We build belt conveyors and duct fans, and carry their shafts on frames of welded plate that are never quite square.
We need a square flanged ball bearing unit that bolts to the machine wall and carries one shaft end.

1. Shaft: plain, 30 mm h6, with no shoulder, thread or keyway. The unit slides on and is locked with hand tools, which reach it only from the side away from the wall.
2. Wall: four M10 bolts on an 82.5 mm square. Some walls have a centring spigot, 93.7 mm h7 and 2.5 mm high, with a 50 mm hole for the shaft.
3. Room: at most 120 mm square and 48 mm out from the wall. Mass at most 1.2 kg.
4. Conveyor duty: 2 kN radial with 1 kN thrust either way at 500 r/min, for a basic rating life of 10,000 hours.
5. Standing load: 10 kN radial.
6. Fan duty: 3,000 r/min continuously at 2 kN radial.
7. The shaft may be 2 degrees out of square with the wall, any way. The unit takes this up during fitting, without shims, and then keeps its angle.
8. Dust and splashed water outside; -15 to 100 °C at the bearing.
9. It is regreased in place, at any allowed angle, by a gun with a DIN 71412 coupler for 6.5 mm heads. Greasing must not push out the seals.
10. Once the unit is off the shaft, a worn bearing can be changed and the housing used again.
11. Our stock end cover snaps into a 64 mm mouth, behind a 2.5 mm lip, in a groove 65.5 mm across and 2 mm wide.
12. Volume: 50,000 a year.
13. The maker is a bearing firm with presses, machining, heat treatment, grinding and finishing. Its suppliers cast, forge, sinter and extrude metals, mould plastics and rubber, and stock standard parts.

---

## What the loads ask for

Three cases size the unit.

- **Conveyor:** 2 kN radial with 1 kN thrust is an equivalent load of 0.56 × 2 + 1.49 × 1 = 2.6 kN. At 500 r/min, 10,000 hours is 300 million turns.
- **Standing:** 10 kN radial. This sets the ball size and the housing section.
- **Fan:** 3,000 r/min. This sets seal friction and heat.

The shaft has no shoulder, so the lock on it must hold the full 1 kN of thrust.

## Where the two degrees go

| Choice | Options | Decision |
|---|---|---|
| Tilt | Rigid bearing; self-aligning balls; ball bearing with a spherical outside | Spherical outside. A rigid ball bearing takes only minutes of arc. Self-aligning balls tilt between the rings: at 2° a flinger rim of 27.2 mm radius moves 0.95 mm towards a seal 0.64 mm away. |
| Getting the bearing in | Split housing; loading slots | Slots. A split puts a joint and more bolts across the seat. |
| Shaft lock | Tapered sleeve; set screws | Set screws. A 2.5 mm sleeve would use up most of the 3.2 mm wall under the inner track. |
| Housing metal | Aluminium; cast iron | Iron. Over 80 K, aluminium outgrows the steel ring by 11 × 10⁻⁶ × 62 × 80 = 0.055 mm, and the seat is only 0.005 to 0.015 mm tight. |

The bearing becomes an insert with a 62.01 mm sphere outside, in a 62 mm seat. Both spheres are centred on the ball track, 20 mm from the wall. Seat friction holds the angle.

Ground seats differ by up to 0.019 mm, but the fit may vary by only 0.010 mm. Seats are therefore sorted into four sizes, 0.005 mm apart, and one to four dots punched in the front of the flange show which. Spare inserts are sold in the same four sizes.

The front rim of the seat is 60.1 mm across, so it traps the insert. Two slots, 62.6 mm across, let the 18 mm wide ring enter edgewise and swivel home. The inner ring must clear the rim too. Its long end reaches 22.2 mm from the track, which puts its chamfered corner 29.6 mm from the centre, inside the rim's 30.0 mm.

## Balls and tracks

Nine balls of 9.525 mm run on a 46 mm circle.

- Static rating: 13.8 × 9 × 9.525² = 11.3 kN, taken as 11.2 kN.
- Dynamic rating: 1.3 × 59.9 × 9^(2/3) × 9.525^1.8 = 19.5 kN.
- Life: (19.5 / 2.6)³ = about 420 million turns, or 14,000 hours at 500 r/min.

Ten balls of a smaller stock size, 7.938 mm, would give 14.6 × 10 × 7.938² = 9.2 kN, which is too little. The balls enter with the inner ring pushed aside. Nine span 191° of the circle; a tenth would need 215° and could not go in.

Groove radii are 0.52 of the ball diameter. Total radial clearance is 0.03 mm, part of which the seat fit and running heat use up.

## Holding a plain shaft

Two M6 × 0.75 cup-point screws sit 120° apart and 37.2 mm from the wall, in front of the 32.5 mm high housing. At 4 N m each presses with about 4 / (0.2 × 0.006) = 3.3 kN. The shaft is gripped at both screws and at the far side of the bore, so friction holds about 3 × 3.3 × 0.15 = 1.5 kN, before counting the bite of the cups.

## A housing that bolts to rough frames

The flange is 108 mm square, with 11.5 mm holes. It is 11 mm thick, and 13 mm at the diagonal pads. A 6 mm deep pocket in the back saves iron and leaves corner lands under the bolts. A 93.7 mm recess, 3.2 mm deep, cuts those lands and takes the spigot.

The standing load tips the housing with 10 kN × 20 mm = 200 N m. This is worst along a diagonal, where one bolt takes 200 / (2 × 0.0583) = 1.7 kN. The pad is thinnest over the pocket: 26.5 × 7 mm, at the foot of the boss and 17 mm from the bolt. Bending there is 1,700 × 17 / (26.5 × 7² / 6) = about 134 MPa, ignoring the plate beside it. Grey iron breaks near 200 MPa. That would leave a margin of only 1.5 in a brittle metal, and a broken housing drops the shaft. The housing is therefore of spheroidal graphite iron, EN-GJS-400-15, which yields at 250 / 134 = 1.9 times this load and breaks only at 400 / 134 = 3.0 times; it costs more, and the foundry has yet to work out the feeding.

Bolts at 45 N m clamp with about 22.5 kN each. Friction then carries 4 × 22.5 × 0.15 = 13.5 kN.

## Grease in, dirt out

The nipple feeds a groove round the seat, 4.8 mm behind the sphere's centre. The slots start at the centre and run forward, so they miss it. A channel round the outer ring crosses this groove at any tilt, and one 1.5 mm hole leads on beside the ball track. At 5° of tilt the channel is still covered by the seat.

Each side has a flinger with a 0.3 mm gap at its rim, and behind it a rubber lip on a steel washer. The lips lean outward, so spent grease lifts them; we expect this at about 0.1 bar. The washers are rolled into grooves in the outer ring.

## Making 50,000 a year

| Piece | Material | Process | What it asks of the shape |
|---|---|---|---|
| Housing | Spheroidal graphite cast iron | Sand cast, turned, drilled, milled, seat ground and measured, size mark punched, painted | 1.2° draft on the flange, 7° on the boss, fillets; chills at the bolt corners, which are too thick to feed through the 7 mm floor |
| Outer ring | 100Cr6 | Forged, turned, drilled, hardened, ground, sphere measured and sorted, track honed | Grease hole drilled while soft |
| Inner ring | 100Cr6 | Forged, turned, tapped, induction hardened, ground, track honed | Threads well away from the hard track |
| Cage | PA6-GF30 | Injection moulded | Pockets open to one side, prongs that flex |
| Seal washer | DC01 steel | Blanked, drawn, pierced, phosphated; rim rolled at assembly | One thickness |
| Seal lip | Nitrile rubber | Moulded onto the washer | Bare steel for the mould to shut on |
| Flinger | DC01 steel | Blanked, drawn, tumbled, blackened | Rounded bends |

Balls, set screws (5 mm long) and the 1/4-28 grease nipple with a 6.5 mm head are bought.

## Building from the balls outward

1. Lay the inner ring off centre in the outer ring, feed in nine balls, centre the ring and spread them.
2. Snap the cage on from the back and meter in the grease.
3. Seat both seals and roll in their rims. Press on both flingers.
4. Start the set screws, clear of the bore.
5. Take a housing whose dots match the insert's size. Pass the insert edgewise into the slots and swivel it home, screws outward and grease channel towards the wall.
6. Fit the nipple, then check running and swivel torque.

## Check against the brief

| Need | Verdict |
|---|---|
| 1 Shaft and lock | Bore 30 +0.018/0 and front access met; 1 kN of grip to be tested (1.5 kN estimated) |
| 2 Wall | Met: holes on 82.5 mm; recess 93.7 H8, 3.2 mm deep |
| 3 Room, mass | Met: 108 mm square, 42.2 mm deep (42.9 mm at 2° of tilt), 1.05 kg, about three quarters of it the housing |
| 4 Life | Met: about 14,000 hours |
| 5 10 kN standing | Balls and bolts carry it (11.2 and 13.5 kN); housing to be proof-tested in spheroidal iron before release |
| 6 3,000 r/min | To be tested: about 0.084 N m × 314 rad/s = 26 W of heat. Basic life at 2 kN is (19.5 / 2)³ = 927 million turns, or about 5,150 hours; the buyer has yet to say how many the fans need |
| 7 Tilt of 2° | Met, with the grease path good to 5°; holding the angle to be tested |
| 8 Dirt, -15 to 100 °C | To be tested |
| 9 Regreasing | Path and nipple head met; venting pressure to be tested |
| 10 Changing the bearing | Met once inserts are ground in all four sizes: the old insert swivels out through the slots, and one that matches the housing's size mark goes in |
| 11 End cover | Met: 64 mm mouth, 65.5 × 2 mm groove, 2.5 mm lip |
| 12 50,000 a year | Processes chosen for it; not costed |

The model does not yet have one change that the four sizes need. It holds the outer ring's sphere to js5, which spans 0.013 mm; this must become js6, 0.019 mm like the seats, or the smallest and largest seats find hardly any insert to match.

Weak spots that stay open:

- Nitrile ages quickly above 100 °C, so the top of the range leaves the lips no reserve. If they harden in the heat test, their rubber must change to hydrogenated nitrile.
- The slots remove the front half of the seat at two opposite sides. Near the standing limit, mount the unit with the slots turned away from the load.
- The unit locates the shaft both ways and gives no axial float. A long shaft that heats up needs float at its other end; we must ask the buyer what carries that end.
- Seat and insert must be paired by size, because the holding friction depends on hundredths of a millimetre. A spare insert that doesn't match the housing's dots may sit loose and lose its angle.

design.py (build123d, millimetres) builds the pieces and their assembly, and ends with product, the parts list, where each made piece names the folder of its shop programs. Its other words: bodies: what moves as one, the first standing still; joins: how the copies of a body hold; joints: a tree, each at 0 in the pose drawn; holds_by: the pair that keeps a setting, or hand, or load; couples: gears, screws, belts and cables; order: each copy with the way it comes from, and how far; show: about six seconds of the product at work; stands: false if it is held, hung or bolted down; mounted: what a wall, door or bench holds; set: formed after fitting; comes_out: pulls right out; planet: wheels on a carrier; part_of: the larger machine; carries: the load of its use; yearly: how many are made in a year; spec: the ratings, loads, sizes and flows of such a product; turn: leaves its place by turning; aside: pushed off its place meanwhile; fills: oil, gas, sand, potting or vacuum in a vessel, not drawn; tolerances: datums, sizes and fits that matter, by piece.

FILE: design.py
"""Square flanged ball bearing unit, size 206, for a 30 mm shaft."""
import math

from build123d import *

# Housing; heights count from the mounting face
FLANGE = 108
BOLT_SQUARE, BOLT_HOLE, BOLT_CHAMFER = 82.5, 11.5, 0.3  # ISO 3228 size 206, for M10
CORNER_R = (FLANGE - BOLT_SQUARE) / 2
PLATE_H, PAD_H, BOSS_H = 11, 13, 32.5
PAD_L, PAD_W, PAD_SLOPE = 143.5, 26.5, 20
BOSS_D, BOSS_DRAFT, BOSS_R = 82, 7, 1.5
EDGE_R, ROUND_R, COVE_R, FOOT_R = 0.8, 1, 2, 2.5
DRAFT = 1.2  # the flange's sides leave the sand
POCKET_L, POCKET_W, POCKET_D, POCKET_H, POCKET_R, POCKET_DRAFT = 95, 55, 90, 6, 5, 5
RECESS_D, RECESS_H = 93.7, 3.2  # takes a centring spigot of the machine wall
STEP_D = POCKET_D - 2 * RECESS_H * math.tan(math.radians(POCKET_DRAFT))  # where the recess's floor meets the pocket
EDGE_BREAK = 0.4  # on the turned edges that a hand meets
FLARE_D, FLARE_END_D, FLARE_H, FLARE_R = 63, 62, 9.5, 2.5
THROAT_D, THROAT_H = 60.5, 11  # turned, so that the seat covers the ring's grease channel at full tilt
MOUTH_D, MOUTH_H = 64, 28
COVER_D, COVER_W = 65.5, 2  # groove that an end cover snaps into
SPOT_X, SPOT_Y, SPOT_R, SPOT_DEEP = 25, 47.5, 3, 1  # drilling spot for a dowel
MARK_DOTS, MARK_GAP, MARK_Y, MARK_R, MARK_DEEP = 2, 3, 48, 1, 0.5  # size mark: one to four dots for the seat's grade
CENTRE_H = 20
SEAT_D = 62  # ISO 3228 spherical seat
SEAT_RIM_D = math.sqrt(SEAT_D ** 2 - 4 * (MOUTH_H - CENTRE_H) ** 2)
SLOT_D, SLOT_ANGLE, SLOT_CUTTER = 62.6, 40, 9.525  # loading slots, top and bottom
GREASE_Z = 4.8  # grease groove and feed hole, off the ball track
GROOVE_D, GROOVE_W = 64, 2.5  # behind the slots, so that no grease leaks through them
FEED_X, FEED_CUTTER, FEED_W = 26.5, 12, 8  # channel from the port to the groove
PORT_H, PORT_X, PORT_FACE_D = 22.5, 39, 8.5  # the spot face under the hexagon
PORT_D, PORT_PITCH = 6.35, 0.907  # 1/4-28 UNF

# Insert, ISO 9628 size 206; z counts from the ball track
BORE, LAND_D, INNER_W, LONG_END = 30, 39.7, 38.1, 22.2  # bore for an h6 shaft
SHORT_END = INNER_W - LONG_END
INNER_CHAMFER, OUTER_CHAMFER = 0.3, 0.2
SPHERE_D, OUTER_W = SEAT_D + 0.01, 18  # graded to its seat, 0.005 to 0.015 tight; that friction holds the angle
COUNTERBORE_D = 55
SHOULDER_D = 52.2
SEAL_Z, SEAL_GROOVE_D, SEAL_GROOVE_W = 6.6, 56.4, 1.3
GREASE_HOLE, CHANNEL_D, CHANNEL_R = 1.5, 60, 1  # the channel round the ring crosses the seat's groove at any tilt
BALLS, BALL_D, PITCH_D, CLEARANCE = 9, 9.525, 46, 0.03  # seat fit and running heat take up to half the clearance
RACE_R = 0.52 * BALL_D
RACE_SHIFT = RACE_R - BALL_D / 2 - CLEARANCE / 4
INNER_RACE, OUTER_RACE = PITCH_D / 2 + RACE_SHIFT, PITCH_D / 2 - RACE_SHIFT  # centres of the two groove arcs
SCREW_D, SCREW_PITCH, SCREW_L, SCREW_KEY, SCREW_SOCKET, SCREW_CUP = 6, 0.75, 5, 3, 2, 3  # cup and socket as ISO 4029; as long as the wall is thick
SCREW_POINT = 0.8  # the flat cone of a short screw
SCREW_Z, SCREW_TOP = LONG_END - 5, BORE / 2 + SCREW_L
SCREW_ANGLES = (0, 120)

# Snap cage
CAGE_W, CAGE_BACK, CAGE_RIB, CAGE_DRAFT = 3.4, 5.9, 2, 1  # the cups leave it 0.2 to swell outward
CUP_D, CUP_WALL, CUP_MOUTH, PRONG_H, PRONG_LEAD, PRONG_ROOT_R = 9.7, 1, 9.2, 2.6, 20, 0.8

# Seals and flingers
SHEET = 0.46
WASHER_T, WASHER_BORE, CURL_W, CURL_R = 0.38, 47, 1.2, 0.6
HEEL_D, HEEL_H = 51, 1.3  # rubber bonded to the washer
LIP_L, LIP_ANGLE, LIP_T, LIP_TIP, LIP_GRIP = 2.3, 45, 0.8, 0.4, 0.35  # the free web's shrinkage takes 0.1 of the grip; it then presses with about 3 N
FLINGER_D, DISH_D, DISH_W, DISH_H, COLLAR_Z, BEND_R = 54.4, 50, 1.5, 0.6, 12, 1
FLINGER_BORE = LAND_D - 0.1  # press fit

# Grease nipple; its 6.5 head takes a DIN 71412 coupler
NIPPLE_THREAD_L, NIPPLE_AF, NIPPLE_HEX_H, NIPPLE_H = 5.5, 7, 3, 11.5  # its taper thread, which locks and seals, is drawn parallel
NIPPLE_NECK, NIPPLE_HEAD, NIPPLE_TIP, NIPPLE_BORE, CHECK_BALL_R = 4.8, 6.5, 4.2, 2, 1.2
NECK_HEIGHTS, BEAD_HEIGHTS, NECK_R = (4, 5.5), (7, 7.5), 1.5


def cast_body():
    """The housing's cast faces, before the seat and the holes are cut."""
    with BuildPart() as casting:
        # Plate, with a pad along each diagonal
        Box(PAD_L, PAD_L, PLATE_H, align=(Align.CENTER, Align.CENTER, Align.MIN))
        with BuildSketch(Plane.XY.offset(PLATE_H)) as pads:
            SlotOverall(PAD_L, PAD_W, rotation=45)
            SlotOverall(PAD_L, PAD_W, rotation=-45)
            fillet(pads.vertices().sort_by_distance((0, 0, 0))[:4], CORNER_R)
        extrude(amount=PAD_H - PLATE_H, taper=PAD_SLOPE)
        fillet(casting.edges().group_by(Axis.Z)[-1], ROUND_R)
        fillet(casting.faces().filter_by(Plane.XY).sort_by(Axis.Z)[1].inner_wires()[0].edges(), COVE_R)
        # Boss
        with BuildSketch(Plane.XY.offset(PLATE_H)):
            Circle(BOSS_D / 2)
        extrude(amount=BOSS_H - PLATE_H, taper=BOSS_DRAFT)
        flank = casting.faces().sort_by(Axis.Z)[-2]
        fillet(flank.edges().filter_by_position(Axis.Z, 0, PAD_H + 1), FOOT_R)
        fillet(casting.edges().group_by(Axis.Z)[-1], BOSS_R)
        # Square outline, rounded at the front and the back
        with BuildSketch():
            RectangleRounded(FLANGE, FLANGE, CORNER_R)
        outline = extrude(amount=BOSS_H + 1, taper=DRAFT, mode=Mode.INTERSECT)
        sides = Shell(outline.faces().sort_by(Axis.Z)[1:-1])
        fillet([e for e in casting.edges() if sides.distance_to(e @ 0.5) < 0.01 and abs((e % 0.5).Z) < 0.9], EDGE_R)
        # Cross-shaped pocket in the back
        with BuildSketch():
            RectangleRounded(POCKET_L, POCKET_W, POCKET_R)
            RectangleRounded(POCKET_W, POCKET_L, POCKET_R)
        extrude(amount=POCKET_H, taper=POCKET_DRAFT, mode=Mode.SUBTRACT)
        with BuildSketch():
            Circle(POCKET_D / 2)
        extrude(amount=POCKET_H, taper=POCKET_DRAFT, mode=Mode.SUBTRACT)
        fillet(casting.edges().filter_by_position(Axis.Z, 1, POCKET_H - 1).sort_by_distance((0, 0, 0))[:8], COVE_R)
        back, floor = casting.faces().filter_by(Plane.XY).sort_by(Axis.Z)[:2]
        fillet(floor.edges() + back.inner_wires()[0].edges(), EDGE_R)
        # Flared throat behind the seat
        with Locations((0, 0, (POCKET_H + FLARE_H) / 2)):
            Cone(FLARE_D / 2, FLARE_END_D / 2, FLARE_H - POCKET_H, mode=Mode.SUBTRACT)
        fillet(casting.edges(Select.LAST).sort_by(Axis.Z)[0], FLARE_R)
        with Locations((-SPOT_X, SPOT_Y, PLATE_H + SPOT_R - SPOT_DEEP)):
            Sphere(SPOT_R, mode=Mode.SUBTRACT)
    return casting.part


def make_housing():
    casting = cast_body()
    with BuildPart() as housing:
        add(casting)
        Cylinder(RECESS_D / 2, 2 * RECESS_H, mode=Mode.SUBTRACT)
        Cylinder(THROAT_D / 2, 2 * THROAT_H, mode=Mode.SUBTRACT)
        # Mouth and cover groove
        with Locations((0, 0, BOSS_H)):
            Hole(MOUTH_D / 2, BOSS_H - MOUTH_H)
        fillet(housing.edges(Select.LAST).sort_by(Axis.Z)[-1], EDGE_R)
        with Locations((0, 0, MOUTH_H + COVER_W / 2)):
            Cylinder(COVER_D / 2, COVER_W, mode=Mode.SUBTRACT)
        # Spherical seat and loading slots
        with Locations((0, 0, CENTRE_H)):
            Sphere(SEAT_D / 2, rotation=(0, 0, 180), mode=Mode.SUBTRACT)
        with BuildSketch(Plane.XY.offset(CENTRE_H)):
            for side in (90, 270):
                SlotArc(CenterArc((0, 0), (SLOT_D - SLOT_CUTTER) / 2, side - SLOT_ANGLE / 2, SLOT_ANGLE, mode=Mode.PRIVATE), SLOT_CUTTER)
        extrude(amount=BOSS_H, mode=Mode.SUBTRACT)
        # Turned chamfers, open to the back (-1) or to the front (1)
        with BuildSketch(Plane.XZ):
            for bore, z, way in ((RECESS_D, 0, -1), (STEP_D, RECESS_H, -1), (THROAT_D, FLARE_H, -1),
                                 (SEAT_RIM_D, MOUTH_H, 1), (MOUTH_D, MOUTH_H + COVER_W, -1)):
                with Locations((bore / 2 + EDGE_BREAK, z)):
                    Polygon((0, 0), (-2 * EDGE_BREAK, 0), (-2 * EDGE_BREAK, -2 * EDGE_BREAK * way), align=None)
        revolve(axis=Axis.Z, mode=Mode.SUBTRACT)
        # Grease groove, its feed channel and the port
        with Locations((0, 0, CENTRE_H - GREASE_Z)):
            Cylinder(GROOVE_D / 2, GROOVE_W, mode=Mode.SUBTRACT)
            with Locations((FEED_X, 0, (FEED_W - GROOVE_W) / 2)):
                Cylinder(FEED_CUTTER / 2, FEED_W, mode=Mode.SUBTRACT)
        with Locations(Plane.YZ.offset(PORT_X) * Pos(0, PORT_H)):
            Cylinder(PORT_FACE_D / 2, NIPPLE_HEX_H, align=(Align.CENTER, Align.CENTER, Align.MIN), mode=Mode.SUBTRACT)
            Hole(PORT_D / 2, PORT_X / 2)
        # Bolt holes
        for face in (Plane.XY.offset(PAD_H), Plane.YX):
            with Locations(face), GridLocations(BOLT_SQUARE, BOLT_SQUARE, 2, 2):
                CounterSinkHole(BOLT_HOLE / 2, BOLT_HOLE / 2 + BOLT_CHAMFER, counter_sink_angle=90)
        # Size mark, punched once the seat is measured
        with Locations((0, MARK_Y, PLATE_H + MARK_R - MARK_DEEP)), GridLocations(MARK_GAP, 0, MARK_DOTS, 1):
            Sphere(MARK_R, mode=Mode.SUBTRACT)
    return housing.part


def make_outer_ring():
    with BuildPart() as ring:
        with BuildSketch(Plane.XZ) as section:
            Circle(SPHERE_D / 2)
            with Locations((SHOULDER_D / 2, 0)):
                Rectangle(SPHERE_D, OUTER_W, align=(Align.MIN, Align.CENTER), mode=Mode.INTERSECT)
            with Locations((0, SEAL_Z + OUTER_W / 2), (0, -SEAL_Z - OUTER_W / 2)):
                Rectangle(COUNTERBORE_D, OUTER_W, mode=Mode.SUBTRACT)
            levels = section.vertices().group_by(Axis.Y)
            chamfer(levels[0] + levels[-1], OUTER_CHAMFER)
            with GridLocations(0, 2 * SEAL_Z + SEAL_GROOVE_W, 1, 2):
                Rectangle(SEAL_GROOVE_D, SEAL_GROOVE_W, mode=Mode.SUBTRACT)
            with Locations((OUTER_RACE, 0)):
                Circle(RACE_R, mode=Mode.SUBTRACT)
            with Locations((CHANNEL_D / 2 + CHANNEL_R, -GREASE_Z)):
                Circle(CHANNEL_R, mode=Mode.SUBTRACT)
        revolve(axis=Axis.Z)
        # One feed hole, at the back: one at the front could lie open in a loading slot
        with Locations(Plane.YZ * Pos(0, -GREASE_Z, SPHERE_D / 2)):
            Cylinder(GREASE_HOLE / 2, OUTER_W, mode=Mode.SUBTRACT)
    return ring.part


def screw_place(angle):
    return Rot(0, 0, angle) * Pos(SCREW_TOP, 0, SCREW_Z) * Rot(0, 90, 0)


def make_inner_ring():
    with BuildPart() as ring:
        with BuildSketch(Plane.XZ) as section:
            with Locations((BORE / 2, -SHORT_END)):
                Rectangle((LAND_D - BORE) / 2, INNER_W, align=Align.MIN)
            chamfer(section.vertices(), INNER_CHAMFER)
            with Locations((INNER_RACE, 0)):
                Circle(RACE_R, mode=Mode.SUBTRACT)
        revolve(axis=Axis.Z)
        with Locations([screw_place(a) for a in SCREW_ANGLES]):
            Hole(SCREW_D / 2, 2 * SCREW_L)
    return ring.part


def make_ball():
    with BuildPart() as ball:
        Sphere(BALL_D / 2)
    return ball.part


def cup_form():
    """The room of one ball: a sphere with a flared mouth."""
    throat = math.sqrt(CUP_D ** 2 - CUP_MOUTH ** 2) / 2
    flare = PRONG_H * math.tan(math.radians(PRONG_LEAD))
    with BuildPart() as cup:
        with BuildSketch(Plane.XZ):
            with BuildLine():
                bowl = RadiusArc((CUP_MOUTH / 2, throat), (0, -CUP_D / 2), CUP_D / 2)
                Polyline(bowl @ 0, (CUP_MOUTH / 2 + flare, throat + PRONG_H), (0, throat + PRONG_H), bowl @ 1)
            make_face()
        revolve(axis=Axis.Z)
    return cup.part


def make_cage():
    """A rib with a spherical cup for each ball, so that the balls centre it; two prongs snap over each ball."""
    cup = cup_form()
    with BuildPart() as cage:
        with Locations((0, 0, CAGE_RIB / 2 - CAGE_BACK)):
            Cylinder(PITCH_D, CAGE_RIB)
        with BuildSketch(Plane.XY.offset(-CAGE_BACK)), PolarLocations(PITCH_D / 2, BALLS):
            Rectangle(CAGE_W + 3 * PRONG_ROOT_R, CUP_D + 2 * CUP_WALL)
        extrude(amount=CAGE_BACK + PRONG_H, taper=CAGE_DRAFT)
        fillet(cage.edges(Select.LAST).group_by(Axis.Z)[0], PRONG_ROOT_R)
        with BuildSketch(Plane.XZ), Locations((PITCH_D / 2, -CAGE_BACK)):
            Trapezoid(CAGE_W, CAGE_BACK + PRONG_H, 90 - CAGE_DRAFT, align=(Align.CENTER, Align.MIN))
        revolve(axis=Axis.Z, mode=Mode.INTERSECT)
        with PolarLocations(PITCH_D / 2, BALLS):
            add(cup, mode=Mode.SUBTRACT)
    return cage.part


def sheet_ring(thickness, radius, *corners):
    """A round pressing of one thickness, from the corners (r, z) of one face."""
    with BuildPart() as pressing:
        with BuildSketch(Plane.XZ):
            with BuildLine():
                FilletPolyline(*corners, radius=radius)
                offset(amount=thickness, side=Side.RIGHT)
            make_face()
        revolve(axis=Axis.Z)
    return pressing.part


def make_seal_washer():
    """The seal's steel carrier; after fitting, its rim is rolled into the outer ring's groove, which the curl fills."""
    rim = SEAL_GROOVE_D / 2
    return sheet_ring(WASHER_T, CURL_R, (rim - CURL_W, SEAL_GROOVE_W), (rim, SEAL_GROOVE_W), (rim, 0), (WASHER_BORE / 2, 0))


def make_seal_lip():
    """Rubber on the washer's inner edge: a free web, and a lip that leans outward on the inner ring, so that spent grease lifts it."""
    bore, heel = WASHER_BORE / 2, HEEL_D / 2
    along, across = Vector(1, 0).rotate(Axis.Z, -LIP_ANGLE), Vector(0, 1).rotate(Axis.Z, -LIP_ANGLE)
    tip = Vector(LAND_D / 2 - LIP_GRIP, -LIP_L * along.Y)
    root = tip + along * LIP_L
    knee = root + Vector(math.tan(math.radians(LIP_ANGLE / 2)), 1) * LIP_T
    with BuildPart() as lip:
        with BuildSketch(Plane.XZ):
            Polygon(tip, root, (bore, 0), (bore, WASHER_T), (heel, WASHER_T), (heel, HEEL_H), (bore, HEEL_H), knee,
                    tip + along * (LIP_T - LIP_TIP) + across * LIP_T, tip + across * LIP_TIP, align=None)
        revolve(axis=Axis.Z)
    return lip.part


def make_flinger(rim_d=FLINGER_D, collar_z=COLLAR_Z):
    """A dished disc, with a collar drawn outward."""
    face, step = OUTER_W / 2 - SHEET, DISH_D / 2
    return sheet_ring(SHEET, BEND_R + SHEET, (rim_d / 2, face), (step, face), (step - DISH_W, face + DISH_H),
                      (FLINGER_BORE / 2, face + DISH_H), (FLINGER_BORE / 2, collar_z))


def make_set_screw():
    with BuildPart() as screw:
        Cylinder(SCREW_D / 2, SCREW_L, align=(Align.CENTER, Align.CENTER, Align.MAX))
        chamfer(screw.edges().sort_by(Axis.Z)[0], SCREW_POINT * math.tan(math.radians(60)), SCREW_POINT, reference=screw.faces().sort_by(Axis.Z)[0])
        chamfer(screw.edges().sort_by(Axis.Z)[-1], SCREW_PITCH / 2)
        with BuildSketch():
            RegularPolygon(SCREW_KEY / 2, 6, major_radius=False)
        extrude(amount=-SCREW_SOCKET, mode=Mode.SUBTRACT)
        with Locations((0, 0, -SCREW_L)):
            Cone(SCREW_CUP / 2, 0, SCREW_CUP / 4, align=(Align.CENTER, Align.CENTER, Align.MIN), mode=Mode.SUBTRACT)
    return screw.part


def make_grease_nipple():
    with BuildPart() as nipple:
        with BuildSketch(Plane.XZ) as section:
            Polygon((0, 0), (NIPPLE_AF, 0), (NIPPLE_AF / 2, NIPPLE_HEX_H), *[(NIPPLE_NECK / 2, z) for z in NECK_HEIGHTS],
                    *[(NIPPLE_HEAD / 2, z) for z in BEAD_HEIGHTS], (NIPPLE_TIP / 2, NIPPLE_H), (0, NIPPLE_H), align=None)
            fillet(section.vertices().filter_by_position(Axis.Y, *NECK_HEIGHTS), NECK_R)
        revolve(axis=Axis.Z)
        with BuildSketch():
            RegularPolygon(NIPPLE_AF / 2, 6, major_radius=False, rotation=30)
        extrude(amount=NIPPLE_H, mode=Mode.INTERSECT)
        Cylinder(PORT_D / 2, NIPPLE_THREAD_L, align=(Align.CENTER, Align.CENTER, Align.MAX))
        chamfer(nipple.edges().sort_by(Axis.Z)[0], PORT_PITCH / 2)
        Hole(NIPPLE_BORE / 2)
        with Locations((0, 0, NIPPLE_H - CHECK_BALL_R)):
            Sphere(CHECK_BALL_R)  # check ball
    return nipple.part


if __name__ == "__main__":
    wall = Location((0, 0, FLANGE / 2), (90, 0, 0))
    insert = wall * Pos(0, 0, CENTRE_H)
    sides = [insert, insert * Rot(180, 0, 0)]
    ball, washer, lip, flinger, screw = make_ball(), make_seal_washer(), make_seal_lip(), make_flinger(), make_set_screw()
    assembly = Compound(children=[
        wall * make_housing(),  # Housing-1
        insert * make_outer_ring(),  # Outer ring-1
        insert * make_inner_ring(),  # Inner ring-1
        *[insert * place * ball for place in PolarLocations(PITCH_D / 2, BALLS)],  # Ball
        insert * make_cage(),  # Cage-1
        *[side * Pos(0, 0, SEAL_Z) * washer for side in sides],  # Seal washer
        *[side * Pos(0, 0, SEAL_Z) * lip for side in sides],  # Seal lip
        *[side * flinger for side in sides],  # Flinger
        *[insert * screw_place(a) * screw for a in SCREW_ANGLES],  # Set screw
        wall * Location((PORT_X, 0, PORT_H), (0, 90, 0)) * make_grease_nipple(),  # Grease nipple-1
    ])


def radial(angle):
    return Vector(math.cos(math.radians(angle)), 0, math.sin(math.radians(angle)))


CENTRE, FRONT, BACK = [0, -CENTRE_H, FLANGE / 2], [0, -1, 0], [0, 1, 0]
SCREW_WAYS = [radial(a) for a in SCREW_ANGLES]
BALL_NAMES = [f"Ball-{n + 1}" for n in range(BALLS)]
BALL_ANGLES = [n * 360 / BALLS for n in range(BALLS)]
CRESCENT = BALL_ANGLES[-1]  # the balls go in here, with the inner ring pushed aside
CAGE_RATIO = (1 - BALL_D / PITCH_D) / 2
BALL_RATIO = -CAGE_RATIO * (PITCH_D / BALL_D + 1)
TILT = 5  # the grease path stays open, and shut to the outside, as far as this
LOCKED = -120  # the host's shaft is the stop: at 4 N m the cup bites about 0.2 into it
STATIC_RATING = 11200

product = {
    "name": "Square flanged ball bearing unit",
    "yearly": 50000,
    "pieces": {
        "Housing": {"folder": "housing", "material": "cast iron EN-GJS-400-15", "finish": "#2c4660 paint"},
        "Outer ring": {"folder": "outer_ring", "material": "bearing steel 100Cr6", "finish": "bright steel"},
        "Inner ring": {"folder": "inner_ring", "material": "bearing steel 100Cr6", "finish": "bright steel"},
        "Cage": {"folder": "cage", "material": "PA6-GF30", "finish": "black plastic"},
        "Seal washer": {"folder": "seal_washer", "material": "steel DC01", "finish": "steel", "set": True},
        "Seal lip": {"folder": "seal_lip", "material": "rubber NBR", "finish": "black rubber"},
        "Flinger": {"folder": "flinger", "material": "steel DC01", "finish": "blackened steel"},
        "Ball": {"bought": f"BALL {BALL_D}"},
        "Set screw": {"bought": "cup point socket set screw M6x0.75, 5 long, 45H", "material": "alloy steel", "finish": "blackened steel", "grams": 0.8,
                      "threads": [{"male": True, "d": SCREW_D, "pitch": SCREW_PITCH, "from": [0, 0, 0], "to": [0, 0, -SCREW_L]}]},
        "Grease nipple": {"bought": "grease nipple 1/4-28 taper, straight, head 6.5, hexagon 7", "material": "zinc steel", "finish": "zinc steel", "grams": 3.3,
                          "threads": [{"male": True, "d": PORT_D, "pitch": PORT_PITCH, "from": [0, 0, 0], "to": [0, 0, -NIPPLE_THREAD_L]}]},
    },
    "bodies": {
        "housing": ["Housing-1", "Grease nipple-1"],
        "outer ring": ["Outer ring-1", "Seal washer-1", "Seal washer-2", "Seal lip-1", "Seal lip-2"],
        "inner ring": ["Inner ring-1", "Flinger-1", "Flinger-2"],
        "cage": ["Cage-1"],
        **{f"ball {n}": [name] for n, name in enumerate(BALL_NAMES, 1)},
        "screw 1": ["Set screw-1"],
        "screw 2": ["Set screw-2"],
    },
    "joins": [
        *[["Cage-1", name, "snap"] for name in BALL_NAMES],  # captive behind the prongs, but free to spin
        *[[f"Seal lip-{n}", f"Seal washer-{n}", "overmould"] for n in (1, 2)],
        *[[f"Seal washer-{n}", "Outer ring-1", "crimp"] for n in (1, 2)],
        *[[f"Flinger-{n}", "Inner ring-1", "press"] for n in (1, 2)],
    ],
    "joints": [
        {"name": "align", "type": "ball", "on": "housing", "moves": "outer ring", "at": CENTRE, "axis": FRONT,
         "range": [-TILT, TILT], "holds_by": ["Outer ring-1", "Housing-1"]},
        {"name": "shaft", "type": "hinge", "on": "outer ring", "moves": "inner ring", "at": CENTRE, "axis": FRONT},
        {"name": "orbit", "type": "hinge", "on": "outer ring", "moves": "cage", "at": CENTRE, "axis": FRONT},
        *[{"name": f"roll {n}", "type": "hinge", "on": "cage", "moves": f"ball {n}", "at": Vector(CENTRE) + radial(a) * PITCH_D / 2, "axis": FRONT}
          for n, a in enumerate(BALL_ANGLES, 1)],
        *[{"name": f"lock {n}", "type": "screw", "on": "inner ring", "moves": f"screw {n}", "at": [0, -CENTRE_H - SCREW_Z, FLANGE / 2],
           "axis": way, "pitch": SCREW_PITCH, "range": [LOCKED, 360 * SCREW_L / SCREW_PITCH], "comes_out": True} for n, way in enumerate(SCREW_WAYS, 1)],
    ],
    "couples": [
        {"follows": "orbit", "drive": "shaft", "ratio": CAGE_RATIO, "between": ["Ball-1", "Outer ring-1"], "friction": True, "planet": True},
        *[{"follows": f"roll {n}", "drive": "shaft", "ratio": BALL_RATIO, "between": [name, "Inner ring-1"], "friction": True, "planet": True}
          for n, name in enumerate(BALL_NAMES, 1)],
    ],
    "order": [
        # The rubber is vulcanised onto its washer in the mould, not laid on
        *[{"group": f"seal {n}", "steps": [{"put": [f"Seal washer-{n}"]}, {"put": [f"Seal lip-{n}"], "from": way, "travel": 5}]}
          for n, way in ((1, FRONT), (2, BACK))],
        {"group": "insert", "steps": [
            {"put": ["Outer ring-1"]},
            {"put": ["Inner ring-1"], "from": FRONT, "travel": 40},
            # All balls go into the crescent first; the outer ring is sprung 0.2 to centre the inner, and they are then spread
            *[{"put": [name], "turn": {"at": CENTRE, "axis": FRONT, "angle": CRESCENT - a}, "aside": {"Inner ring-1": radial(CRESCENT) * -4},
               "path": [radial(CRESCENT) * -2, [0, -35, 0]]} for name, a in zip(BALL_NAMES, BALL_ANGLES)],
            {"put": ["Cage-1"], "from": BACK, "travel": 25},
            {"put": ["@seal 1"], "from": FRONT, "travel": 25},
            {"put": ["@seal 2"], "from": BACK, "travel": 25},
            {"put": ["Flinger-1"], "from": FRONT, "travel": 25},
            {"put": ["Flinger-2"], "from": BACK, "travel": 25},
            *[{"put": [f"Set screw-{n}"], "from": way, "travel": 15} for n, way in enumerate(SCREW_WAYS, 1)],
        ]},
        {"put": ["Housing-1"]},
        {"put": ["@insert"], "turn": {"at": CENTRE, "axis": [0, 0, 1], "angle": 90}, "from": FRONT, "travel": 50},  # the ring's grease channel to the back
        {"put": ["Grease nipple-1"], "from": [1, 0, 0], "travel": 25},
    ],
    "show": [
        {"move": {"lock 1": 360, "lock 2": 360}, "seconds": 0.6},
        {"move": {"align.tilt": TILT}, "seconds": 0.5},
        {"move": {"align.tilt": -TILT}, "seconds": 0.7},
        {"move": {"align.tilt": 0}, "seconds": 0.5},
        {"move": {"lock 1": LOCKED, "lock 2": LOCKED}, "seconds": 0.7},
        {"move": {"shaft": 720}, "seconds": 3, "steady": True},
    ],
    "carries": [{"on": ["Inner ring-1"], "newtons": 2000}],  # working load; the ratings are under loads
    "fills": [{"in": "Outer ring-1", "of": "lithium grease in mineral oil", "litres": 0.003}],  # between both rings and the seals
    # Seat and sphere are paired in grades of 0.005; the raceways are round within 0.003, and the balls' grade sets the clearance
    "tolerances": {
        "Housing": {"general": "ISO 2768-mK", "datums": [[0, (FLANGE + POCKET_L) / 4, 0]],
                    "features": [{"at": Vector(RECESS_D / 2, 0, RECESS_H / 2).rotate(Axis.Z, 45), "size": "H8"},
                                 {"at": Vector(SEAT_D / 2, 0, CENTRE_H).rotate(Axis.Z, 45), "size": "JS6", "ra": 0.8}]},
        "Inner ring": {"features": [{"at": [BORE / 2, 0, 0], "size": [0, 0.018], "ra": 0.8},
                                    {"at": [LAND_D / 2, 0, OUTER_W / 2], "size": "h6", "ra": 0.4},
                                    {"at": [0, INNER_RACE - RACE_R, 0], "size": "js6", "ra": 0.05}]},
        "Outer ring": {"features": [{"at": [0, SPHERE_D / 2, 0], "size": "js5", "ra": 0.8},
                                    {"at": [0, OUTER_RACE + RACE_R, 0], "size": "JS6", "ra": 0.05},
                                    *[{"at": [0, s * SEAL_GROOVE_D / 2, s * (SEAL_Z + SEAL_GROOVE_W / 2)], "size": "H9", "ra": 1.6} for s in (1, -1)]]},
        "Flinger": {"features": [{"at": [FLINGER_BORE / 2, 0, COLLAR_Z - SHEET], "size": [-0.05, 0.03]}]},
    },
    "stands": False,
    "mounted": ["Housing-1"],
    "part_of": "conveyor",
    "spec": {
        "size": [FLANGE, CENTRE_H + LONG_END, FLANGE], "grams": 1050, "rpm": 6300, "celsius": [-20, 120],
        "mates": [["Housing-1", "UCF 206"], ["Housing-1", "1/4-28"]],
        # From the nipple to the ball chamber; spent grease lifts the lips and leaves past the flingers
        "flows": [{"of": "grease", "bar": 1, "in": [PORT_X - NIPPLE_THREAD_L - 1, -PORT_H, FLANGE / 2],
                   "out": [SHOULDER_D / 2 - 0.5, GREASE_Z - CENTRE_H, FLANGE / 2], "bore": 1}],
        "loads": [{"on": "Inner ring-1", "newtons": STATIC_RATING, "way": [0, 0, -1], "at": CENTRE},
                  {"on": "Inner ring-1", "newtons": STATIC_RATING / 5, "way": FRONT, "at": CENTRE}],
    },
}
